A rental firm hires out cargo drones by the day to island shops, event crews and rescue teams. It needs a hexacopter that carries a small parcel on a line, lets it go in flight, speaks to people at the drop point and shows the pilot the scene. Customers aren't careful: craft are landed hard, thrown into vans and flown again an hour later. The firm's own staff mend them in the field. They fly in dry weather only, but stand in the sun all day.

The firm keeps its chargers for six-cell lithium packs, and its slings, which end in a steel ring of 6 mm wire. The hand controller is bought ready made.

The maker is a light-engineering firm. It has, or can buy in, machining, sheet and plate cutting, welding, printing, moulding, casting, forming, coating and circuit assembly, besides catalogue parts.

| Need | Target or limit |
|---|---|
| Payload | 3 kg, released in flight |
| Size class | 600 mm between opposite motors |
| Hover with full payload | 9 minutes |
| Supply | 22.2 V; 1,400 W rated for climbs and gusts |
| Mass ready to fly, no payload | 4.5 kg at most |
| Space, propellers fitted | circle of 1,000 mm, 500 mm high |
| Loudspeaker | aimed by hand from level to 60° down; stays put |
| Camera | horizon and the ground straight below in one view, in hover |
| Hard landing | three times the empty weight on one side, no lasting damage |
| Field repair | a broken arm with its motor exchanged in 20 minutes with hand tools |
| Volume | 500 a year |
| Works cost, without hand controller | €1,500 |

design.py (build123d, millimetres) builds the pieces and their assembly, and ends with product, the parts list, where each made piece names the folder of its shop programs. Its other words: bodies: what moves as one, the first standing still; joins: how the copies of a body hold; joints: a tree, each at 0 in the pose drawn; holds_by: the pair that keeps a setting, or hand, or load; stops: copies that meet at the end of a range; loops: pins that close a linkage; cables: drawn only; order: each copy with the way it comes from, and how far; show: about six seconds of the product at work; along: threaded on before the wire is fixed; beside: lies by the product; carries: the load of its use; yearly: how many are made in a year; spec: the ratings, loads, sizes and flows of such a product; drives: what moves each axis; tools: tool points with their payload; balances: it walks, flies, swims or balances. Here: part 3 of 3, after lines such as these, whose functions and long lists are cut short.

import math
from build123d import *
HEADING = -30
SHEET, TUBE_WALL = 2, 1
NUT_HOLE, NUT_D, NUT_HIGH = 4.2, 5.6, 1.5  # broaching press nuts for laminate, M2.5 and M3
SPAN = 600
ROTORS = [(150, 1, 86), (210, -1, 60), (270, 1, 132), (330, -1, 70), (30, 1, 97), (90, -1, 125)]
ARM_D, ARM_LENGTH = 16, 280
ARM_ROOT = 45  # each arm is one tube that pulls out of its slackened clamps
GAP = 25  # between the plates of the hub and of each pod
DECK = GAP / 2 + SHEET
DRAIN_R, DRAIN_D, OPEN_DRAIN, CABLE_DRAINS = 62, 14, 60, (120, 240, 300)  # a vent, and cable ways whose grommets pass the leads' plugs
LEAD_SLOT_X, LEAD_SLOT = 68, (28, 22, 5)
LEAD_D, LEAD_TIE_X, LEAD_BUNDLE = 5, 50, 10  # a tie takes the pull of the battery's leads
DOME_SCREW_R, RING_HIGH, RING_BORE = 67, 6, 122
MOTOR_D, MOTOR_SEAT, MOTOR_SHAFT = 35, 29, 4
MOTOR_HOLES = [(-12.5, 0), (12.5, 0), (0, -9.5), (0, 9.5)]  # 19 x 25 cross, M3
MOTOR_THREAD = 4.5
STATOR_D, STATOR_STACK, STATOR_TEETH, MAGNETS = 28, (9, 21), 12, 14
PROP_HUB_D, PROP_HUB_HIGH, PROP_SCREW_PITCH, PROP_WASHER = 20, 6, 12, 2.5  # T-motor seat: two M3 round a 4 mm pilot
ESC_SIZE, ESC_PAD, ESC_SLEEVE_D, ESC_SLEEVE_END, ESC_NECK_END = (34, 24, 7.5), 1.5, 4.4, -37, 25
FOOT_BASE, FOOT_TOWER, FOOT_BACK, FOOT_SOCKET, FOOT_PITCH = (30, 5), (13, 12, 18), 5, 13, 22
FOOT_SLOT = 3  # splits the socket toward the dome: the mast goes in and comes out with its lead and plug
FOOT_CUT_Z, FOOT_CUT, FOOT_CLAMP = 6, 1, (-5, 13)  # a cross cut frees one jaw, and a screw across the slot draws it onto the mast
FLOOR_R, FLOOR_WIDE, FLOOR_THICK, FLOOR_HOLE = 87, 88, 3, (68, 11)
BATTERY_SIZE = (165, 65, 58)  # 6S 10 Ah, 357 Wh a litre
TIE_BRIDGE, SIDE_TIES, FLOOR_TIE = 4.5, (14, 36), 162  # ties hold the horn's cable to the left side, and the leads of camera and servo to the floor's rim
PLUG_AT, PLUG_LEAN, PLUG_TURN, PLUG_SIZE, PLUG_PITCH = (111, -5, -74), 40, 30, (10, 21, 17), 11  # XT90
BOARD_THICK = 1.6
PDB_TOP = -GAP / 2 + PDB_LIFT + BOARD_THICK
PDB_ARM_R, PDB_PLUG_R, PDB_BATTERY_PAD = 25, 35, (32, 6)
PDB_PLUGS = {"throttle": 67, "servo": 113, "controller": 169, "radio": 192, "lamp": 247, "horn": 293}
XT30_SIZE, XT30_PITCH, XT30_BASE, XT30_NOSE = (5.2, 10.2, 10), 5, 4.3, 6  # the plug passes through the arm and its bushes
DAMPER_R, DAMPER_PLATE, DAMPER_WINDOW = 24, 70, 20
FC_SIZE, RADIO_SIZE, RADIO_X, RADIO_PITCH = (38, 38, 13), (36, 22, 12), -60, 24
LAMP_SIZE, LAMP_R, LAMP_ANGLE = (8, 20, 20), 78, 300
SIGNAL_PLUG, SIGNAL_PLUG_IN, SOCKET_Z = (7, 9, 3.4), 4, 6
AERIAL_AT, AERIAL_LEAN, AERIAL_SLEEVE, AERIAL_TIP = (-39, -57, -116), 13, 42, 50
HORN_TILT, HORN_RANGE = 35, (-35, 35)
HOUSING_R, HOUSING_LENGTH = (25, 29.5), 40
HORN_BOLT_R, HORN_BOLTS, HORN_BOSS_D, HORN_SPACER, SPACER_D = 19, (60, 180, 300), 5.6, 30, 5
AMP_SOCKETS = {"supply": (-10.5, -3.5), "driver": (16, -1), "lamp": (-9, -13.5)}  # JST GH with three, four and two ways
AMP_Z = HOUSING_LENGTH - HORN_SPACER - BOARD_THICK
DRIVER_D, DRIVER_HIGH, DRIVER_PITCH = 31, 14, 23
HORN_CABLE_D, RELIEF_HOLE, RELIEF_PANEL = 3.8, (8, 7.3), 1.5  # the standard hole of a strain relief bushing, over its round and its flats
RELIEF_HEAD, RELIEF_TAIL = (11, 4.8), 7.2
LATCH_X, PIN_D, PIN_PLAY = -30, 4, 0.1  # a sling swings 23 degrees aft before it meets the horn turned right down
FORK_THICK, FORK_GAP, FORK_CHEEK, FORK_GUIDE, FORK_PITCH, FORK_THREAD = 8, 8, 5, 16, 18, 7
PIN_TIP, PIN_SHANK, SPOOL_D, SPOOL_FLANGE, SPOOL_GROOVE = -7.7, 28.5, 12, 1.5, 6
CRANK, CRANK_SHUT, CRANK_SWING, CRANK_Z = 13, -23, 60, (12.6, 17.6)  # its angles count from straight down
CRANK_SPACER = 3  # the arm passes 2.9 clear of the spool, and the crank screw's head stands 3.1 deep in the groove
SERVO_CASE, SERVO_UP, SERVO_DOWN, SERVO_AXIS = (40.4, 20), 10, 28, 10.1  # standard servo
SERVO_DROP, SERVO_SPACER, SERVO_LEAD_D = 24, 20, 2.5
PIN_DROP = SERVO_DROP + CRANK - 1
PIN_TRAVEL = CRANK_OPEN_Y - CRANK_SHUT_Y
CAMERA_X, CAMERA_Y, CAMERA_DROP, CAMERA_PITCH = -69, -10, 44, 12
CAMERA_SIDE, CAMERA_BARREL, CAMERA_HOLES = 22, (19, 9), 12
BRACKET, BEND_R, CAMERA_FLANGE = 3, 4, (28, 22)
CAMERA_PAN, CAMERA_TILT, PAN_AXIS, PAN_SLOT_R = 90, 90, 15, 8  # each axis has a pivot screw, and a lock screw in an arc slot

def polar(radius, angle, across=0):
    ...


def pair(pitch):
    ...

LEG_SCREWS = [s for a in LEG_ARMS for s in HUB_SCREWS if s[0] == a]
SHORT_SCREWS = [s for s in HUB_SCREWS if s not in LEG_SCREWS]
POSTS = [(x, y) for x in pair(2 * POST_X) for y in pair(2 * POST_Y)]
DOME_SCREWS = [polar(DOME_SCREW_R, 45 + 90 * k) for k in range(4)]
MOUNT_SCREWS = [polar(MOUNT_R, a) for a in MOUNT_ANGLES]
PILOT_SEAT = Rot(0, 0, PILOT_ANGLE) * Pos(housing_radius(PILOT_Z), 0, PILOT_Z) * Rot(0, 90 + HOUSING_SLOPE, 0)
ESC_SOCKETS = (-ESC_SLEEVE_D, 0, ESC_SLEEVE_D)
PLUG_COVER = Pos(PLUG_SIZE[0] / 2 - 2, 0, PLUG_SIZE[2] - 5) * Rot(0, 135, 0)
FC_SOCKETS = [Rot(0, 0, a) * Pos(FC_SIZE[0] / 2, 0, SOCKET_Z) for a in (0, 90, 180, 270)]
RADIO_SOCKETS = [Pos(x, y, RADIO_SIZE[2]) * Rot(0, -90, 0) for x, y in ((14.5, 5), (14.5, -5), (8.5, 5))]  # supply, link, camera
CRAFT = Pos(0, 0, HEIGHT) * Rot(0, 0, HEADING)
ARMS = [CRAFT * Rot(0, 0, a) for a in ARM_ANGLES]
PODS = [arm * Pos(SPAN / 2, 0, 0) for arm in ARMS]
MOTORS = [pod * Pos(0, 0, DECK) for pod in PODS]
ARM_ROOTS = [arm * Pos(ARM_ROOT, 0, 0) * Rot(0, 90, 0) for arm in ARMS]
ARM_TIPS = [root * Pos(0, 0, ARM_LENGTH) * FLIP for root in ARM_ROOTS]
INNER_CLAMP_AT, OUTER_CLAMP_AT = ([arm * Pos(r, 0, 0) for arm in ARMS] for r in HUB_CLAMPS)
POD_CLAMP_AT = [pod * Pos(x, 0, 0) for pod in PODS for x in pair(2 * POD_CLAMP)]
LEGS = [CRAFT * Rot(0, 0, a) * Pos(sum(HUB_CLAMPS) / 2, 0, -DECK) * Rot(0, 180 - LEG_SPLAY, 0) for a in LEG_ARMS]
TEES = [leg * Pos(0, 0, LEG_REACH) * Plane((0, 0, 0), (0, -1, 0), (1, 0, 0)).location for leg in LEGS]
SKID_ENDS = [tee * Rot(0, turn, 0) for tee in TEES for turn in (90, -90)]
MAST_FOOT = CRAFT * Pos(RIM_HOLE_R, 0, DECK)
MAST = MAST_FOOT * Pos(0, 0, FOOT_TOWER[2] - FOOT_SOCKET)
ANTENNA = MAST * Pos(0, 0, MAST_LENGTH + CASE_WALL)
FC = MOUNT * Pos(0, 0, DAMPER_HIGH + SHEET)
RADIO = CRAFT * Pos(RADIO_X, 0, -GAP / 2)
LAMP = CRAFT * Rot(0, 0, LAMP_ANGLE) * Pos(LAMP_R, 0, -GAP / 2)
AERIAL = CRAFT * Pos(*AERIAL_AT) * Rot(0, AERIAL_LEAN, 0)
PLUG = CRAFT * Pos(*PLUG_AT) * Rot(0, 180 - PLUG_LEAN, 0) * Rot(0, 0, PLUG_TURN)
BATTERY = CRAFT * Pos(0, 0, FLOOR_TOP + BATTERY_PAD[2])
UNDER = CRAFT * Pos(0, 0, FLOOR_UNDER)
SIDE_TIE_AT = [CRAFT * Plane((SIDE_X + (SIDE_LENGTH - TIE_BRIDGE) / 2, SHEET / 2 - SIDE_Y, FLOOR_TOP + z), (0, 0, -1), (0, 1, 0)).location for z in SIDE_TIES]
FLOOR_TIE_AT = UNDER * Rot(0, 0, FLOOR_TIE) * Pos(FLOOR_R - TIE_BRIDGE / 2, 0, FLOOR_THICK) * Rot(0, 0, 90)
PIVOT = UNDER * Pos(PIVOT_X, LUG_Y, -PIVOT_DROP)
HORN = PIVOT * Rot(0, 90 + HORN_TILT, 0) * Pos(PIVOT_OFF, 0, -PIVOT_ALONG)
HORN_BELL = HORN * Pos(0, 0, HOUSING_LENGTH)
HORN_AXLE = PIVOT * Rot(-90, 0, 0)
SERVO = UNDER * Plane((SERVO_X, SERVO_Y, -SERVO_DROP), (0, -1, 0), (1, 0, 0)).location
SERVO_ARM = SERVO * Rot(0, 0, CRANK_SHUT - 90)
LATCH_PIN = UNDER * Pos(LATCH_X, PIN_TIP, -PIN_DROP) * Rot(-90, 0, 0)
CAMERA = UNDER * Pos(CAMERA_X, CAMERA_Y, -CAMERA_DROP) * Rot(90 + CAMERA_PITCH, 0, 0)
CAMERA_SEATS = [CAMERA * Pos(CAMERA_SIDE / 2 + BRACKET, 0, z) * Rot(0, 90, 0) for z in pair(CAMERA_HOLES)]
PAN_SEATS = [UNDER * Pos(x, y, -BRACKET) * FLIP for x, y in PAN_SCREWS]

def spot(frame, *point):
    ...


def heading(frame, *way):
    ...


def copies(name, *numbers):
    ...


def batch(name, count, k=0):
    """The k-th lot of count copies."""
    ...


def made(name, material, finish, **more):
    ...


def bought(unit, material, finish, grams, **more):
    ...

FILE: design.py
def standard(size, *names, finish="blackened steel"):
    return {name: {"bought": size, "finish": finish} for name in names}

def tapped(d, start, end):
    return {"male": False, "d": d, "pitch": {2.5: 0.45, 3: 0.5}[d], "from": list(start), "to": list(end)}


LAMINATE, NYLON, ALLOY = "phenolic laminate", "PA6-GF30", "aluminium 6061-T6"
CARBON, BLACK, ANODISED, RED = "#26282e plastic", "#17181b plastic", "#1d1f26 anodised", "#c0281e rubber"
MOTOR = "brushless outrunner motor 2812, 600 KV, 22.2 V, 25 A, 500 W, T-motor seat"
SERVO_UNIT = "hobby servo standard 62 g, metal gears, 6 V, 2 N m, with aluminium arm 13"
CAMERA_UNIT, REMOTE_UNIT = "HD camera 22 x 22, 5 V 1 W, lens 130 x 100 degrees", "hand controller, 5 GHz, two sticks, map screen"
PILOT_UNIT = "LED pilot lamp 8 mm with bezel, blue, 3 V 10 mA, on a lead with a JST GH plug"
XT90, CABLE_TIE = "XT90-S anti-spark plug and socket, 90 A, 180 A peak", "cable tie 2.5 x 100, nylon, 80 N"

PIECES = {
    **{k: v for name in ("Top plate", "Bottom plate", "Hub wall", "Motor plate", "Controller plate", "Damper base", "Damper plate", "Bay side", "Bay stop", "Bay floor")
       for k, v in made(name, LAMINATE, CARBON).items()},
    **made("Dome", "ASA", "#0b0c10 paint"), **made("Dome ring", "ASA", BLACK),
    **made("Arm tube", ALLOY, ANODISED), **made("Leg", ALLOY, ANODISED), **made("Skid", ALLOY, ANODISED), **made("Mast", LAMINATE, CARBON),
    **made("Tube clamp", NYLON, BLACK), **made("Plain clamp", NYLON, BLACK),
    **made("Leg socket", NYLON, BLACK), **made("Tee half", NYLON, BLACK), **made("Horn foot", NYLON, BLACK),
    **made("Skid sleeve", "foam", "#2e2f38 rubber"), **made("Controller pad", "foam", "black rubber"),
    **made("Battery pad", "foam", "black rubber"), **made("Roof pad", "foam", "black rubber"),
    **made("Mast foot", ALLOY, ANODISED, threads=[tapped(2.5, (FOOT_CLAMP[0], FOOT_SLOT / 2, FOOT_CLAMP[1]), (FOOT_CLAMP[0], FOOT_TOWER[1] / 2, FOOT_CLAMP[1]))]),
    **made("Antenna base", "ASA", BLACK), **made("Antenna lid", "ASA", BLACK),
    **made("Bay post", ALLOY, ANODISED), **made("Propeller washer", ALLOY, "aluminium"),
    **made("Horn housing", "ASA", BLACK), **made("Horn bell", "ASA", BLACK), **made("Horn reflector", "ASA", BLACK),
    **made("Latch fork", ALLOY, "#8d8e86 anodised"), **made("Latch pin", "stainless steel 303", "stainless steel"),
    **made("Camera bracket", "aluminium 5052-H32", ANODISED),
    **made("Distribution board", "FR4", "green"), **made("Amplifier board", "FR4", "green"),

    "Motor base": bought(MOTOR, "aluminium", "#24262b paint", 10, threads=[tapped(3, (x, y, 0), (x, y, MOTOR_THREAD)) for x, y in MOTOR_HOLES]),
    "Motor stator": bought(MOTOR, "electrical steel", "steel", 26),
    "Motor windings": bought(MOTOR, "copper", "copper", 24),
    "Motor bearing outer ring": bought(MOTOR, "bearing steel", "steel", 0.7),
    "Motor bearing inner ring": bought(MOTOR, "bearing steel", "steel", 0.4),
    "Motor shaft": bought(MOTOR, "stainless steel", "steel", 3.3),
    "Motor cap": bought(MOTOR, "aluminium", "aluminium", 5, threads=[tapped(3, (x, 0, MOTOR_SEAT), (x, 0, MOTOR_SEAT - 4.5)) for x in pair(PROP_SCREW_PITCH)]),
    "Motor can": bought(MOTOR, "steel", "#14181a paint", 13),
    "Motor magnets": bought(MOTOR, "neodymium", "nickel", 14.5),
    "Propeller CCW": bought("carbon propeller 11 x 5.5, anticlockwise, T-motor seat", "carbon fibre", "#a5a3b5 plastic", 14),
    "Propeller CW": bought("carbon propeller 11 x 5.5, clockwise, T-motor seat", "carbon fibre", "#a5a3b5 plastic", 14),
    "Speed controller": bought("brushless speed controller 40 A, 6S, in shrink sleeve, 3.5 mm bullet sockets", "circuit board", BLACK, 26),
    **{name: bought(CABLE_TIE, "pa66", BLACK, 0.3, flexible=True) for name in ("Cable tie", "Lead tie", "Side tie", "Floor tie")},
    "Arm bush": bought("rubber push-in bush for a tube of 14 bore, 12 inside", "rubber", "black rubber", 0.4),
    "Root sleeve": bought("rubber sleeve 12 x 14, 6 long", "rubber", "black rubber", 0.3),
    "Post sleeve": bought("silicone sleeving 5 x 0.5, cut 68 long", "silicone rubber", "black rubber", 0.7),
    "Arm socket": bought("XT30UPB-F upright board socket, keyed, 15 A, 30 A peak", "nylon", "#e0b53a plastic", 0.9),
    "Arm plug": bought("XT30U-M plug, keyed, 15 A, 30 A peak", "nylon", "#e0b53a plastic", 0.9),
    "Battery": bought("lithium polymer battery pack 6S, 22.2 V, 10 Ah, 10 C, 20 C peak, with protection board, thermistor and balance socket", "pouch cells", "#4b4d55 plastic", 1350),
    "Battery strap": bought("hook-and-loop battery strap 12 x 300", "fabric", "black rubber", 4, flexible=True),
    "End strap": bought("hook-and-loop battery strap 12 x 500", "fabric", "black rubber", 6, flexible=True),
    "Power plug": bought(XT90, "nylon", "#e0b53a plastic", 8),
    "Power socket": bought(XT90, "nylon", "#e0b53a plastic", 8),
    "Flight controller": bought("flight controller 5 V 2 W with gyroscopes, accelerometers and barometer, self-adhesive", "circuit board in ABS", "#30333a plastic", 25),
    "Air unit": bought("radio air unit 5 GHz, 7 to 30 V 4 W, control, video and speech, with heat sink and fan", "circuit board in aluminium", "#30333a paint", 27,
                       threads=[tapped(2.5, (x, 0, 0), (x, 0, 5)) for x in pair(RADIO_PITCH)]),
    "Aerial": bought("sleeve dipole aerial 5 GHz on its coaxial lead", "copper in PVC", BLACK, 2),
    "Satellite receiver": bought("satellite receiver with compass 22 x 22, 5 V 0.3 W, self-adhesive", "ceramic and circuit board", "#c9b79a plastic", 9),
    "Status lamp": bought("LED status lamp with buzzer 5 V 0.5 W, self-adhesive", "PC", "white plastic", 4),
    "Signal plug": bought("JST GH plug, keyed and latching", "nylon", "white plastic", 0.3),
    "Damper": bought("hollow silicone damping ball 12 x 10, 30 Shore A, 0.37 N/mm, push-in for 5 mm holes", "silicone rubber", "#2f62c9 rubber", 0.4),
    "Camera": bought(CAMERA_UNIT, "aluminium", "#2b2d33 paint", 24, threads=[tapped(2.5, (CAMERA_SIDE / 2, 0, z), (CAMERA_SIDE / 2 - 5.5, 0, z)) for z in pair(CAMERA_HOLES)]),
    "Camera lens": bought(CAMERA_UNIT, "glass", "#16302a plastic", 1),
    "Horn driver": bought("compression driver 31 x 14, 8 ohm, 7 W", "steel and neodymium", "zinc steel", 55, threads=[tapped(2.5, (0, y, 0), (0, y, -5)) for y in pair(DRIVER_PITCH)]),
    "Pilot lamp": bought(PILOT_UNIT, "PC", BLACK, 0.7),
    "Pilot lens": bought(PILOT_UNIT, "PC", "#3f8fe8 plastic", 0.1),
    "Strain relief": bought("strain relief bushing, hole 8 x 7.3, round cord 3.8", "pa6", BLACK, 0.5),
    "Hub grommet": bought("rubber grommet for a 14 mm hole, 14 x 12, 2 mm panel", "rubber", "black rubber", 0.5),
    "Lead grommet": bought("oblong rubber grommet for an opening 28 x 22, 2 mm panel", "rubber", "black rubber", 1),
    "Friction washer": bought("rubber washer 4.3 x 16 x 2, self-adhesive", "rubber EPDM", "black rubber", 0.45),
    "Tilt spring": bought("disc spring DIN 2093 A, 8 x 4.2 x 0.4, 210 N", "stainless spring steel", "stainless steel", 0.11, flexible=True),
    **{name: bought("conical spring washer DIN 6796 M2.5, 2.7 x 6 x 0.5", "spring steel", "blackened steel", 0.09, flexible=True)
       for name in ("Pan spring washer", "Camera spring washer")},
    "Pin bush": bought("PTFE-lined wrapped plain bush 4 x 5.5 x 4, runs dry", "bronze with PTFE lining", "bronze", 0.3),
    "Servo case": bought(SERVO_UNIT, "pa6, glass-filled", BLACK, 60.8),
    "Servo output": bought(SERVO_UNIT, "brass", "brass", 1.2),
    "Servo arm": bought(SERVO_UNIT, "aluminium", ANODISED, 3, threads=[tapped(3, (-CRANK, 0, CRANK_Z[1]), (-CRANK, 0, CRANK_Z[0]))]),
    "Skid cap": bought("tube end cap, cap over tube dia. 10", "rubber", "black rubber", 0.5),
    **{name: bought(f"broaching press nut M{d} for laminate, knurled shank, 4.2 hole", "stainless steel", "stainless steel", 0.3,
                    threads=[tapped(d, (0, 0, -NUT_HIGH), (0, 0, NUT_HIGH))]) for name, d in (("Hub nut", 2.5), ("Deck nut", 2.5), ("Pan nut", 2.5), ("Board nut", 3))},
    "Horn spacer": bought("aluminium round spacer M2.5 x 30, threaded, outside 5", "aluminium", "aluminium", 1.2, threads=[tapped(2.5, (0, 0, 0), (0, 0, HORN_SPACER))]),
    "Board spacer": bought("round spacer M3 x 3, bore 3.2, outside 6, nylon", "pa6", "white plastic", 0.1),
    "Mount spacer": bought("round spacer M2.5 x 8, bore 2.7, outside 5, nylon", "pa6", "white plastic", 0.13),
    "Servo spacer": bought("aluminium round spacer M4 x 20, plain, outside 8", "aluminium", ANODISED, 1.9),
    "Crank spacer": bought("steel round spacer M3 x 3, plain, bore 3.2, outside 5", "steel", "zinc steel", 0.27),
    "Hand controller": bought(REMOTE_UNIT, "ABS", "#202124 plastic", 250),
    "Hand controller screen": bought(REMOTE_UNIT, "glass", "#d3dcd2 plastic", 20),
    "Hand controller key": bought(REMOTE_UNIT, "PC", "#8e94c9 plastic", 0.1),

    # Screws without a lock nut run into tapped metal and are set with thread locker
    **standard("ISO4762 M2.5x40", "Socket screw"), **standard("ISO4762 M2.5x35", "Pod screw"), **standard("ISO4762 M2.5x30", "Hub screw"),
    **standard("ISO4762 M2.5x22", "Leg bolt"), **standard("ISO4762 M2.5x16", "Horn screw"), **standard("ISO4762 M2.5x14", "Tee bolt", "Mount screw"),
    **standard("ISO4762 M2.5x12", "Mast screw", "Mast clamp screw", "Dome screw"), **standard("ISO4762 M3x12", "Propeller screw"), **standard("ISO4762 M3x6", "Catch screw"),
    **standard("ISO4762 M3x8", "Crank screw"), **standard("ISO4762 M4x20", "Tilt screw"), **standard("ISO2338 2x4", "Mast dowel", finish="stainless steel"),
    **standard("ISO7380 M2.5x8", "Post screw", "Floor screw", "Pan screw", "Camera screw"), **standard("ISO7380 M2.5x6", "Driver screw", "Air unit screw"),
    **standard("ISO7380 M3x6", "Motor screw"), **standard("ISO7380 M3x8", "Board screw"), **standard("ISO7380 M4x30", "Servo screw"), **standard("ISO7380 M3x12", "Tail screw"),
    **standard("ISO10642 M3x8", "Fork screw"), **standard("ISO10642 M3x12", "Horn foot screw"),
    **standard("ISO10511 M2.5", "Pod nut", "Mast nut", "Socket nut", "Leg nut", "Tee nut"),
    **standard("ISO10511 M3", "Horn foot nut"), **standard("ISO10511 M4", "Tilt nut"),
    **standard("ISO7089 M2.5", "Socket washer"), **standard("ISO7089 M4", "Tilt washer"),
}

CLAMPS = len(INNER_CLAMP_AT) + len(POD_CLAMP_AT)


def hub_halves(k, upper):
    return [f"Tube clamp-{upper * CLAMPS + k + 1}", f"Plain clamp-{upper * len(OUTER_CLAMP_AT) + k + 1}"]


def pod_halves(k, upper):
    return copies("Tube clamp", *(upper * CLAMPS + len(INNER_CLAMP_AT) + 2 * k + n for n in (1, 2)))


def motor_fixed(k):
    return [f"Motor {part}-{k + 1}" for part in ("base", "stator", "windings")] + batch("Motor bearing outer ring", 2, k)


def motor_turning(k):
    return [f"Motor {part}-{k + 1}" for part in ("cap", "can", "magnets", "shaft")] + batch("Motor bearing inner ring", 2, k)


def propeller(k):
    return f"Propeller {'CCW' if ROTORS[k][1] > 0 else 'CW'}-{k // 2 + 1}"


HORN_COPIES = ["Horn housing-1", "Strain relief-1", "Pilot lamp-1", "Pilot lens-1", "Amplifier board-1", *batch("Horn spacer", 3), *batch("Horn screw", 6),
               "Horn bell-1", "Horn driver-1", *batch("Driver screw", 2), "Horn reflector-1"]
HUB_GROMMETS = [*batch("Hub grommet", len(CABLE_DRAINS)), "Lead grommet-1"]
LOWER_HALVES, UPPER_HALVES = ([half for k in range(6) for half in hub_halves(k, upper)] for upper in (0, 1))
BOTTOM_NUTS = [*batch("Hub nut", len(SHORT_SCREWS)), *batch("Board nut", 4)]
DECK_NUTS = batch("Deck nut", len(DOME_SCREWS + MOUNT_SCREWS))
REMOTE_COPIES = ["Hand controller-1", "Hand controller screen-1", *batch("Hand controller key", 3)]

JOINS = [
    *[[piece, "Bottom plate-1", "press"] for piece in LOWER_HALVES + BOTTOM_NUTS],
    *[[piece, "Top plate-1", "press"] for piece in UPPER_HALVES + DECK_NUTS],
    *[[nut, "Bay floor-1", "press"] for nut in batch("Pan nut", 2)],
    *[[half, f"{plate}-{k + 1}", "press"] for k in range(6) for upper, plate in enumerate(("Controller plate", "Motor plate")) for half in pod_halves(k, upper)],
    *[[wall, "Bottom plate-1", "glue"] for wall in batch("Hub wall", 6)],
    *[[socket, "Distribution board-1", "solder"] for socket in batch("Arm socket", 6)],
    *[[f"Arm plug-{k + 1}", f"Arm socket-{k + 1}", "press"] for k in range(6)],
    *[[ball, plate, "snap"] for ball in batch("Damper", 4) for plate in ("Damper base-1", "Damper plate-1")],
    *[[bush, "Latch fork-1", "press"] for bush in batch("Pin bush", 3)],
    *[[f"Controller pad-{k + 1}", f"{other}-{k + 1}", "glue"] for k in range(6) for other in ("Controller plate", "Speed controller")],
    *[[tie, f"Speed controller-{k + 1}", "tie"] for k in range(6) for tie in batch("Cable tie", 2, k)],
    *[[end, f"Skid-{k + 1}", "press"] for k in range(2) for end in batch("Skid sleeve", 2, k) + batch("Skid cap", 2, k)],
    *[[f"{bush}-{k + 1}", f"Arm tube-{k + 1}", "press"] for k in range(6) for bush in ("Root sleeve", "Arm bush")],
    *[[f"Post sleeve-{k + 1}", f"Bay post-{k + 1}", "press"] for k in range(len(POSTS))],
    ["Lead tie-1", "Top plate-1", "tie"], ["Floor tie-1", "Bay floor-1", "tie"], *[[tie, "Bay side-1", "tie"] for tie in batch("Side tie", len(SIDE_TIES))],
    ["Mast-1", "Mast foot-1", "clamp"], ["Mast dowel-1", "Mast foot-1", "press"], ["Roof pad-1", "Bottom plate-1", "glue"],
    *[[pad, "Bay floor-1", "glue"] for pad in batch("Battery pad", 2)],
    *[[strap, "Battery-1", "tie"] for strap in [*batch("Battery strap", 2), "End strap-1"]],  # closed by hook and loop, and opened for each charge
    *[[plug, "Flight controller-1" if n < 4 else "Air unit-1", "snap"] for n, plug in enumerate(batch("Signal plug", 7))],
    ["Flight controller-1", "Damper plate-1", "glue"], ["Status lamp-1", "Bottom plate-1", "glue"],  # foam tape
    ["Antenna base-1", "Mast-1", "glue"], ["Satellite receiver-1", "Antenna base-1", "glue"], ["Antenna lid-1", "Antenna base-1", "glue"],
    ["Pilot lamp-1", "Horn housing-1", "glue"], ["Friction washer-1", "Horn foot-1", "glue"], ["Strain relief-1", "Horn housing-1", "snap"],
    *[[ring, "Bottom plate-1", "snap"] for ring in HUB_GROMMETS],
]


def put(names, frame=None, way=(0, 0, 1), travel=40, **more):
    step = {"put": [names] if isinstance(names, str) else names, **more}
    return {**step, "from": heading(frame, *way), "travel": travel} if frame else step


def moves(*ways):
    return [spot(Rot(0, 0, HEADING), *way) for way in ways]


def group(name, *steps):
    return {"group": name, "steps": list(steps)}


BELOW, AFT, FORE = (0, 0, -1), (1, 0, 0), (-1, 0, 0)


def arm_steps(k):
    n, at = k + 1, CRAFT
    return [group(f"motor {n}", put(motor_fixed(k) + motor_turning(k)), put(f"Motor plate-{n}", at, BELOW), put(batch("Motor screw", 4, k), at, BELOW),
                  put(pod_halves(k, 1), at, BELOW)),
            group(f"arm {n}", put(f"Controller plate-{n}"), put(pod_halves(k, 0), at), put(f"Arm tube-{n}", at),
                  put(f"@motor {n}", at), put(batch("Pod screw", 4, k), at, travel=70), put(batch("Pod nut", 4, k), at, BELOW),
                  put(f"Root sleeve-{n}", ARM_ROOTS[k], BELOW, 10), put(f"Arm bush-{n}", ARM_TIPS[k], BELOW, 10),
                  put(f"Controller pad-{n}", at, BELOW), put(f"Speed controller-{n}", at, BELOW), put(batch("Cable tie", 2, k), in_place="tied"))]


def leg_steps(k):
    n, leg, tee = k + 1, LEGS[k], TEES[k]
    halves, bolts, nuts = batch("Tee half", 2, k), batch("Leg bolt", 2, k), batch("Leg nut", 2, k)
    ends = [put(batch(name, 2, k)[e], SKID_ENDS[2 * k + e], travel=100) for name in ("Skid sleeve", "Skid cap") for e in (0, 1)]
    return [group(f"leg {n}", put(halves[1]), put([f"Skid-{n}", f"Leg-{n}"], tee), put(halves[0], tee),
                  put(batch("Tee bolt", 2, k) + bolts[1:], tee, BELOW), put(batch("Tee nut", 2, k) + nuts[1:], tee), *ends),
            put(f"Leg socket-{n}", CRAFT, BELOW), put(batch("Socket washer", 4, k), CRAFT, BELOW, 10), put(batch("Socket nut", 4, k), CRAFT, BELOW, 10),
            put(f"@leg {n}", leg, travel=60), put(bolts[0], leg, FORE, 25), put(nuts[0], leg, AFT, 10)]


ORDER = [
    *[step for k in range(6) for step in arm_steps(k)],
    # The receiver's lead comes with loose crimped contacts. It is threaded down the mast on the bench, and they are then clicked into their plug
    group("antenna", put("Antenna base-1"), put("Mast-1", CRAFT, BELOW), put("Satellite receiver-1", CRAFT), put("Antenna lid-1", CRAFT)),
    # The battery's leads are soldered in with the sockets: on the bench, from below, with the board preheated
    group("board", put("Distribution board-1"), put(batch("Arm socket", 6), CRAFT)),
    group("foot", put("Mast foot-1"), put("Mast dowel-1", CRAFT, (0, 1, 0), 15)),
    group("deck", put("Top plate-1"), put(DECK_NUTS, CRAFT, BELOW), put(UPPER_HALVES, CRAFT, BELOW),
          put("@foot", CRAFT), put(batch("Mast screw", 2), CRAFT), put(batch("Mast nut", 2), CRAFT, BELOW)),
    group("mount", put("Damper base-1"), put(batch("Damper", 4), CRAFT), put("Damper plate-1", CRAFT), put("Flight controller-1", CRAFT)),
    group("base", put("Bottom plate-1"), put(BOTTOM_NUTS, CRAFT, BELOW), put(HUB_GROMMETS, CRAFT, BELOW, 10), put("Roof pad-1", CRAFT, BELOW),
          put(["Air unit-1", "Status lamp-1"], CRAFT), put(batch("Air unit screw", 2), CRAFT, BELOW)),
    group("servo", put(["Servo case-1", "Servo output-1"]), put("Servo arm-1", CRAFT, AFT), put("Crank spacer-1", CRAFT, AFT), put("Crank screw-1", CRAFT, AFT)),
    # The whole latch is built and tried on the bench
    group("latch", put("Latch fork-1"), put("Pin bush-1", CRAFT, (0, -1, 0), 10), put("Pin bush-2", CRAFT, (0, 1, 0), 70), put("Pin bush-3", CRAFT, (0, 1, 0), 60),
          put("Latch pin-1", path=moves((0, 29, 0), (0, 0, -30))), put("Catch screw-1", CRAFT, BELOW),
          put(batch("Servo spacer", 4), CRAFT, FORE), put("@servo", CRAFT, FORE), put(batch("Servo screw", 4), CRAFT, FORE, 70)),
    group("floor", put("Bay floor-1"), put(batch("Pan nut", 2), CRAFT), put(batch("Bay post", len(POSTS)), CRAFT), put(batch("Floor screw", len(POSTS)), CRAFT, BELOW),
          put(batch("Post sleeve", len(POSTS)), CRAFT, travel=80),
          put("Camera bracket-1", CRAFT, BELOW), put(batch("Pan spring washer", 2), CRAFT, BELOW, 60), put(batch("Pan screw", 2), CRAFT, BELOW, 60),
          put(["Camera-1", "Camera lens-1"], CRAFT, FORE), put(batch("Camera spring washer", 2), CRAFT, AFT), put(batch("Camera screw", 2), CRAFT, AFT),
          put("@latch", CRAFT, BELOW, 70), put(batch("Fork screw", 2), CRAFT),
          put("Horn foot-1", CRAFT, BELOW), put(["Tail screw-1", *batch("Horn foot screw", 2)], CRAFT), put(batch("Horn foot nut", 3), CRAFT, BELOW),
          put(batch("Battery pad", 2), CRAFT), put([*batch("Bay side", 2), "Bay stop-1"], CRAFT)),
    group("bell", put("Horn bell-1"), put("Horn driver-1", HORN, BELOW), put(batch("Driver screw", 2), HORN, travel=60), put("Horn reflector-1", HORN, travel=60)),
    # The cable is gripped in its bushing, and its plug passes up through the board. Cable and lamp are plugged in the open cup,
    # then the driver, whose leads let the bell lie beside it
    group("horn", put("Horn housing-1"), put("Strain relief-1", HORN, BELOW, 15), put("Amplifier board-1", HORN), put(copies("Horn screw", 1, 3, 5), HORN, BELOW),
          put(batch("Horn spacer", 3), HORN), put(["Pilot lamp-1", "Pilot lens-1"], HORN * PILOT_SEAT, travel=15), put("@bell", HORN), put(copies("Horn screw", 2, 4, 6), HORN, travel=70)),

    put("@floor"), put("@base", CRAFT), put(batch("Post screw", len(POSTS)), CRAFT),
    put(batch("Board spacer", 4), CRAFT), put("@board", CRAFT), put(batch("Board screw", 4), CRAFT),
    # Servo, camera, aerial and lamp are led in and plugged while the hub is still open
    *[put(f"Signal plug-{n + 5}", RADIO * s, AFT, 8) for n, s in enumerate(RADIO_SOCKETS)], put("Floor tie-1", in_place="tied"),
    put(LOWER_HALVES, CRAFT), put(batch("Hub wall", 6), CRAFT), put("@deck", CRAFT),
    put(batch("Hub screw", len(SHORT_SCREWS)) + batch("Socket screw", len(LEG_SCREWS)), CRAFT, travel=60), put("Lead tie-1", in_place="tied"),
    *[put(f"@arm {k + 1}", ARMS[k], AFT, 70) for k in range(6)], put(batch("Arm plug", 6), CRAFT), *leg_steps(0), *leg_steps(1),
    put("Tilt screw-1", HORN_AXLE), put("Friction washer-1", HORN_AXLE, BELOW), put("@horn", HORN_AXLE, BELOW, 25),
    put("Tilt washer-1", HORN_AXLE, BELOW), put("Tilt spring-1", HORN_AXLE, BELOW), put("Tilt nut-1", HORN_AXLE, BELOW), put(batch("Side tie", len(SIDE_TIES)), in_place="tied"),
    put("Battery-1", CRAFT, AFT, 190), put("End strap-1", in_place="threaded"), put(batch("Battery strap", 2), in_place="threaded"),
    put("Aerial-1", CRAFT, (0, -1, 0), 20),
    # The hatch is free until every plug of the board is in
    put("@antenna", CRAFT), put("Mast clamp screw-1", CRAFT, (0, -1, 0), 15),
    put(batch("Mount spacer", 4), CRAFT), put("@mount", CRAFT), put(batch("Mount screw", 4), CRAFT),
    *[put(f"Signal plug-{n + 1}", FC * s, AFT, 12) for n, s in enumerate(FC_SOCKETS)],
    put("Dome ring-1", CRAFT), put("Dome-1", CRAFT, travel=30), put(batch("Dome screw", 4), CRAFT),
    put([propeller(k) for k in range(6)], CRAFT), put(batch("Propeller washer", 6), CRAFT), put(batch("Propeller screw", 12), CRAFT),
    # Joined last, so the board is dead while the hub is open and the propellers go on
    put(["Power plug-1", "Power socket-1"], CRAFT, AFT),
    put(REMOTE_COPIES, CRAFT),
]


def via(frame, point, way, body="frame"):
    return [body, spot(frame, *point), heading(frame, *way)]


def cable(d, finish, *through):
    return {"d": d, "finish": finish, "through": list(through)}


def between_arms(name):
    """The frame whose x runs out through a plug of the distribution board."""
    return CRAFT * Rot(0, 0, PDB_PLUGS[name])


def board_plug(name, high=4.5, way=(0, 0, 1)):
    return via(between_arms(name), (PDB_PLUG_R, 0, PDB_TOP + high), way)


def plug_tail(socket, way):
    return via(socket, (SIGNAL_PLUG[0] - SIGNAL_PLUG_IN, 0, 0), way)


ABOVE, ESC_Z, LEAD_Z = (0, 0, 1), -DECK - ESC_PAD - ESC_SIZE[2] / 2, (GAP - LEAD_D) / 2
JACKET_END = via(HORN, (0, 0, AMP_Z + BOARD_THICK + 4.5), ABOVE, "horn")
ARM_LOOP = 8  # radius of the slack loop between an arm's plug and its tube


def arm_cables(arm, pod):
    tip = ARM_ROOT + ARM_LENGTH - SPAN / 2
    leads = []
    for side, finish in ((1, RED), (-1, "black rubber")):
        y, top = side * XT30_PITCH / 2, PDB_TOP + XT30_BASE + XT30_SIZE[2]
        leads.append(cable(2.6, finish, via(arm, (PDB_ARM_R, y, top), ABOVE), via(arm, (PDB_ARM_R + ARM_LOOP, y, top + ARM_LOOP), AFT),
                           via(arm, (PDB_ARM_R + 2 * ARM_LOOP, y, top), BELOW), via(arm, (PDB_ARM_R + 3 * ARM_LOOP, y, top - ARM_LOOP), AFT), via(pod, (tip + 1, y, 0), AFT),
                           via(pod, (tip + 10.5, y, ESC_Z / 2), BELOW), via(pod, (ESC_NECK_END, y, ESC_Z), FORE)))
    leads.append(cable(1.4, "white rubber", via(arm, (PDB_PLUG_R, 0, PDB_TOP + 4.5), ABOVE), via(arm, (PDB_PLUG_R + 7, 0, 3.5), AFT), via(arm, (ARM_ROOT + 5, 0, 3), AFT),
                       via(pod, (tip + 1, 0, -2), AFT), via(pod, (tip + 9, 0, ESC_Z / 2 - 1), BELOW), via(pod, (ESC_NECK_END, 0, ESC_Z), FORE)))
    for start, socket, side, reach in zip((-2.7, 0, 2.7), ESC_SOCKETS, (-12, -11, 12), (-49, -54, -50)):
        leads.append(cable(2.6, "black rubber", via(pod, (-MOTOR_D / 2 - 1.5, start, DECK + 3), FORE), via(pod, (reach / 2 - 7, start + side / 3, DECK + 2), (-1, side / 35, -0.25)),
                           via(pod, (reach, side, -5), BELOW), via(pod, (ESC_SLEEVE_END, socket, ESC_Z), AFT)))
    return leads


def battery_cables(side, finish):
    tied, end = side * (LEAD_BUNDLE - LEAD_D) / 2, side * PLUG_PITCH / 2
    return [cable(LEAD_D, finish, via(CRAFT, (PDB_BATTERY_PAD[0], side * PDB_BATTERY_PAD[1], PDB_TOP), ABOVE), via(CRAFT, (LEAD_TIE_X, tied, LEAD_Z), AFT),
                  via(CRAFT, (LEAD_SLOT_X + 6, tied, -DECK + 1), (0.8, 0, -0.6)), via(CRAFT, (91, tied - 2, -34), (0.2, -0.1, -1)), via(PLUG, (0, end, -PLUG_SIZE[2]), ABOVE)),
            cable(LEAD_D, finish, via(PLUG * PLUG_COVER, (0, end, 8), ABOVE), via(BATTERY, (BATTERY_SIZE[0] / 2, 14 + side * 3, 24), (-1, 0, 0.2)))]


def up_to_controller(name, socket, angle, d):
    """Up through the hatch, and round the damper plate's edge without touching it."""
    beside_plate = via(socket, (DAMPER_PLATE / 2 + 6 - FC_SIZE[0] / 2, 0, -10), ABOVE)
    return cable(d, "black rubber", board_plug(name), via(CRAFT * Rot(0, 0, angle), (PDB_PLUG_R + 3, 0, DECK), (0.15, 0.4, 1)), beside_plate,
                 via(socket, (DAMPER_PLATE / 2 - 4 - FC_SIZE[0] / 2, 0, 0), FORE), plug_tail(socket, FORE))


def in_floor_tie(d, side):
    return via(FLOOR_TIE_AT, (0, side * (TIE_BRIDGE - d) / 2, -FLOOR_THICK - d / 2), AFT)


def amplifier_plug(name, way, across=0):
    x, y = AMP_SOCKETS[name]
    return via(HORN, (x, y + across, AMP_Z + BOARD_THICK + 4.5), way, "horn")


def driver_lead(side, finish):
    """A service loop of 90, coiled once under the driver."""
    coil = [via(HORN * Rot(0, 0, angle), (14.3 + 0.7 * side, 0, HOUSING_LENGTH - DRIVER_HIGH - 5), (0, 1, 0), "horn") for angle in range(45, 360, 90)]
    return cable(1.2, finish, amplifier_plug("driver", ABOVE, 1.25 * side), *coil, via(HORN_BELL, (12.5 + side, side - 3, -DRIVER_HIGH), ABOVE, "horn"))


# Supply. Unplugging the XT90 cuts everything; a stick gesture, loss of link or low voltage lands the craft and stops the motors.
#   22.2 V (25.2 full), 50 A in loaded hover, 63 A rated, 135 A peak: battery with its own protection, two 10 AWG leads, anti-spark XT90, distribution board
#     each speed controller (40 A; 10.5 A rated, 22.5 A peak): an XT30 plug, a 16 AWG pair and a throttle lead through its arm;
#     three 16 AWG phase wires to its motor, which has no encoder or brake
#   Spikes are clamped at 42 V. Three converters for 60 V and 3.5 A, each behind its own fuse, feed all the rest:
#   5 V, 0.5 A: only the flight controller and its satellite receiver. If that converter fails, the 6 V rail takes over at 4.8 V
#     through a rectifier and a Schottky diode. The pack's voltage is measured ahead of every fuse
#   6 V: latch servo (2.3 A stalled), whose pulse comes from the flight controller by the throttle harness; status lamp (0.1 A) behind a diode and a fuse
#   12 V, 0.9 A, with a fuse for each: air unit (4 W), and horn amplifier (5 W, class D; its cable also carries the speech signal)
#     5 V from the air unit: camera. The air unit talks to the flight controller by the link cable; the aerial hangs on its coaxial lead
#     from the amplifier, each on a plug: horn driver and pilot lamp
#   No two supplies' plugs have the same number of ways, so none fits another's socket
CABLES = [
    *[lead for arm, pod in zip(ARMS, PODS) for lead in arm_cables(arm, pod)],
    *battery_cables(1, RED), *battery_cables(-1, "black rubber"),
    up_to_controller("throttle", FC * FC_SOCKETS[1], 75, 3), up_to_controller("controller", FC * FC_SOCKETS[2], 168, 2.5),
    cable(2.5, "black rubber", via(ANTENNA, (0, 0, 0), BELOW), via(MAST, (0.7, 0, 3.8), BELOW), via(MAST_FOOT, (-7, 0, 1.3), FORE), via(CRAFT, (RING_BORE / 2, 0, DECK + 3), (-1, 0, 0.2)),
          via(CRAFT, (48, 0, 31), (-0.2, 0, 1)), via(FC * FC_SOCKETS[0], (17, 0, 0), FORE), plug_tail(FC * FC_SOCKETS[0], FORE)),
    cable(2, "black rubber", board_plug("radio"), via(CRAFT, (-33, -2, 8), (0, 0.5, 1)), via(CRAFT, (-39, 3, 15), (-1, 0.4, 0)), plug_tail(RADIO * RADIO_SOCKETS[0], FORE)),
    cable(2, "black rubber", plug_tail(RADIO * RADIO_SOCKETS[1], AFT), via(CRAFT, (-44, -9, 28), (0.1, -0.3, 1)), via(CRAFT, (-33, -27, 44), (0.7, -0.7, 0.1)),
          via(CRAFT, (-9, -37, 43), AFT), plug_tail(FC * FC_SOCKETS[3], FORE)),
    cable(2, "black rubber", board_plug("lamp"), via(between_arms("lamp"), (PDB_PLUG_R + 8, 0, 4), AFT), via(CRAFT, (*polar(69, 256), -9.5), (0.9, -0.3, -0.2)),
          via(CRAFT, (*polar(68, 270), -10.5), AFT), via(CRAFT, (*polar(65, 288), -8), (1, 0.1, 0.1)), via(LAMP, (-LAMP_SIZE[0] / 2, 0, 6), AFT)),
    cable(2, "black rubber", plug_tail(RADIO * RADIO_SOCKETS[2], AFT), via(CRAFT, (-44, 9, 19), (0.8, 0.6, 0)), via(CRAFT, (-27, 26, 19), (0.6, 0.8, -0.2)),
          via(CRAFT, (*polar(46, 120, 2), 6), (-0.5, 0.85, -0.5)), via(CRAFT, (*polar(DRAIN_R, 120, 2), -DECK), (-0.1, 0.2, -1)), via(CRAFT, (-66, 57, -76), (-0.5, -0.1, -0.9)),
          via(UNDER, (-76, 43, -2.5), (-0.4, -0.9, 0)), in_floor_tie(2, -1), via(UNDER, (-91, 6, -22), (-0.1, -0.2, -1)),
          via(CAMERA, (-9, -8, -CAMERA_SIDE / 2 - 15), (1, 0.3, -0.3), "camera"), via(CAMERA, (0, 0, -CAMERA_SIDE / 2), ABOVE, "camera")),
    cable(1.8, "black rubber", via(RADIO, (-4, -RADIO_SIZE[1] / 2, 2), (0, -1, 0)), via(CRAFT, (*polar(66, 210), -10.5), (0.5, -0.87, 0)),
          via(CRAFT, (-43, -51, -5), (1, -0.5, 0.1)), via(CRAFT, (*polar(DRAIN_R, 240), -DECK), (0.3, 0, -1)), via(CRAFT, (-27, -57, -50), (-0.1, 0, -1)), via(AERIAL, (0, 0, 0), BELOW),
          via(AERIAL, (0, 0, -AERIAL_SLEEVE), BELOW), via(AERIAL, (0, 0, -AERIAL_SLEEVE - AERIAL_TIP), BELOW)),
    cable(SERVO_LEAD_D, "black rubber", board_plug("servo", 7), via(between_arms("servo"), (PDB_PLUG_R + 9, -1, 7.5), AFT), via(CRAFT, (*polar(DRAIN_R, 120, -1.5), -DECK), BELOW),
          via(CRAFT, (-62, 56, -76), (-0.5, -0.1, -0.9)), via(UNDER, (-73, 42, -2.5), (-0.4, -0.9, 0)), in_floor_tie(SERVO_LEAD_D, 1),
          via(UNDER, (-82, 10, -13), BELOW), via(SERVO, (SERVO_AXIS, 0, 4 - SERVO_DOWN), FORE)),
    # The horn's cable is tied twice to the bay and gripped at the horn; only the loop between them moves with the tilt
    cable(HORN_CABLE_D, "black rubber", board_plug("horn"), via(between_arms("horn"), (PDB_PLUG_R + 13, 3, 9), (1, 0.3, 0)), via(CRAFT, (*polar(DRAIN_R - 1, 300), -4), BELOW),
          via(CRAFT, (*polar(DRAIN_R, 300), -DECK), (0.2, -0.1, -1)), via(CRAFT, (53, -49, -31), (1, 0.25, -0.1)), *[via(at, (0, 0, -SHEET - HORN_CABLE_D / 2), AFT) for at in SIDE_TIE_AT[::-1]],
          via(UNDER, (74, -47, 0), (-0.1, -0.2, -1)), via(UNDER, (54, -51, -21), (-1, 0, -0.2)), via(HORN, (-7, -31, -14), (0.4, 0.7, -0.5), "horn"),
          via(HORN, (-1, -11.5, -16.5), (0.15, 1, 0), "horn"), via(HORN, (0, 0, -RELIEF_HEAD[1]), ABOVE, "horn"), JACKET_END),
    cable(1.8, "black rubber", JACKET_END, via(HORN, (-5, -1.7, 20), (-1, -0.33, 0), "horn"), amplifier_plug("supply", BELOW)),
    driver_lead(1, RED), driver_lead(-1, "black rubber"),
    # The lamp's service loop of 50 lies round the amplifier's large capacitor
    cable(1.2, "black rubber", amplifier_plug("lamp", ABOVE), via(HORN, (-6, -9, 19), (0.5, 1, 0), "horn"), via(HORN, (4, -3, 19), AFT, "horn"), via(HORN, (11, -9, 19), (0, -1, 0), "horn"),
          via(HORN, (1, -15, 19), FORE, "horn"), via(HORN * PILOT_SEAT, (0, 0, -6), ABOVE, "horn")),
]

CRANK_PIN = spot(SERVO_ARM, -CRANK, 0, CRANK_Z[1] + CRANK_SPACER + 1.5)
PAN_RANGE, TILT_RANGE = (0, CAMERA_PAN), (-CAMERA_PITCH, CAMERA_TILT - CAMERA_PITCH)


def spin(turns):
    return {f"rotor {k + 1}": 360 * turns for k in range(6)}


product = {
    "name": "Hexacopter cargo delivery drone",
    "yearly": 500,
    "pieces": PIECES,
    "bodies": {
        "frame": ["Bottom plate-1"],
        **{f"rotor {k + 1}": [*motor_turning(k), propeller(k), f"Propeller washer-{k + 1}", *batch("Propeller screw", 2, k)] for k in range(6)},
        "horn": HORN_COPIES, "latch arm": ["Servo output-1", "Servo arm-1", "Crank spacer-1", "Crank screw-1"], "latch pin": ["Latch pin-1"],
        "camera bracket": ["Camera bracket-1"], "camera": ["Camera-1", "Camera lens-1", *batch("Camera spring washer", 2), *batch("Camera screw", 2)],
    },
    "joins": JOINS,

    "joints": [
        *[{"name": f"rotor {k + 1}", "type": "hinge", "on": "frame", "moves": f"rotor {k + 1}", "at": spot(MOTORS[k], 0, 0, STATOR_STACK[0]), "axis": [0, 0, ROTORS[k][1]]} for k in range(6)],
        {"name": "horn tilt", "type": "hinge", "on": "frame", "moves": "horn", "at": spot(PIVOT, 0, 0, 0), "axis": heading(CRAFT, 0, 1, 0), "range": list(HORN_RANGE),
         "holds_by": ["Friction washer-1", "Horn housing-1"]},
        {"name": "camera pan", "type": "hinge", "on": "frame", "moves": "camera bracket", "at": spot(PAN_SEATS[0], 0, 0, -BRACKET / 2), "axis": [0, 0, -1], "range": list(PAN_RANGE),
         "holds_by": ["Camera bracket-1", "Bay floor-1"]},
        {"name": "camera tilt", "type": "hinge", "on": "camera bracket", "moves": "camera", "at": spot(CAMERA_SEATS[1], 0, 0, -BRACKET / 2), "axis": heading(CRAFT, *AFT),
         "range": list(TILT_RANGE), "holds_by": ["Camera-1", "Camera bracket-1"]},
        {"name": "latch", "type": "hinge", "on": "frame", "moves": "latch arm", "at": spot(SERVO, 0, 0, SERVO_UP), "axis": heading(SERVO, 0, 0, 1), "range": [0, CRANK_SWING]},
        {"name": "latch pin", "type": "slide", "on": "frame", "moves": "latch pin", "at": spot(LATCH_PIN, 0, 0, PIN_SHANK - FORK_GUIDE / 2), "axis": heading(LATCH_PIN, 0, 0, 1), "range": [0, round(PIN_TRAVEL, 1)]},
    ],
    "loops": [{"between": ["latch pin", "latch arm"], "type": "slot", "at": CRANK_PIN, "axis": heading(SERVO, 0, 0, 1), "along": [0, 0, 1]}],
    "stops": [*[{"joint": "horn tilt", "at": end, "between": ["Horn housing-1", "Horn foot-1"]} for end in HORN_RANGE],
              *[{"joint": "camera pan", "at": end, "between": ["Camera bracket-1", "Pan screw-2"]} for end in PAN_RANGE],
              *[{"joint": "camera tilt", "at": end, "between": ["Camera screw-1", "Camera bracket-1"]} for end in TILT_RANGE],
              {"joint": "latch pin", "at": round(PIN_TRAVEL, 1), "between": ["Latch pin-1", "Catch screw-1"]}],
    "drives": [
        *[{"joint": f"rotor {k + 1}", "by": [f"Motor stator-{k + 1}", f"Motor magnets-{k + 1}"], "rated": 0.25, "peak": 0.37, "speed": 60000} for k in range(6)],
        {"joint": "latch", "by": ["Servo case-1", "Servo output-1"], "rated": 0.65, "peak": 2, "speed": 375},
    ],
    "tools": [{"on": "Latch fork-1", "at": spot(UNDER, LATCH_X, 0, -PIN_DROP), "payload_kg": 3}],
    "carries": [{"on": ["Latch pin-1"], "newtons": 30}],
    "balances": True,
    "beside": REMOTE_COPIES,
    "cables": CABLES,
    "order": ORDER,
    "show": [{"move": {"camera pan": CAMERA_PAN, "camera tilt": 45 - CAMERA_PITCH}, "seconds": 1}, {"move": spin(1), "seconds": 1}, {"light": True, "seconds": 0.2},
             {"move": {**spin(4), "horn tilt": 25}, "seconds": 1.2, "steady": True},
             {"move": {**spin(7), "horn tilt": -20}, "seconds": 1.2, "steady": True},
             {"move": {**spin(9), "latch": CRANK_SWING}, "seconds": 0.8, "steady": True},
             {"move": {**spin(11), "latch": 0, "horn tilt": 0}, "seconds": 1},
             {"move": {"camera pan": 0, "camera tilt": 0}, "seconds": 0.6}],
    # The watts are the rating for climbs and gusts. Loaded hover takes 1100 W, so nine minutes use three quarters of the pack.
    "spec": {"grams": 3900, "volts": 22.2, "watts": 1400, "run_hours": 0.15,
             "work": [{"drive": "latch", "by": "motor", "out": "latch pin", "travel": round(PIN_TRAVEL, 1), "newtons": 34, "rated": 2000}]},
}
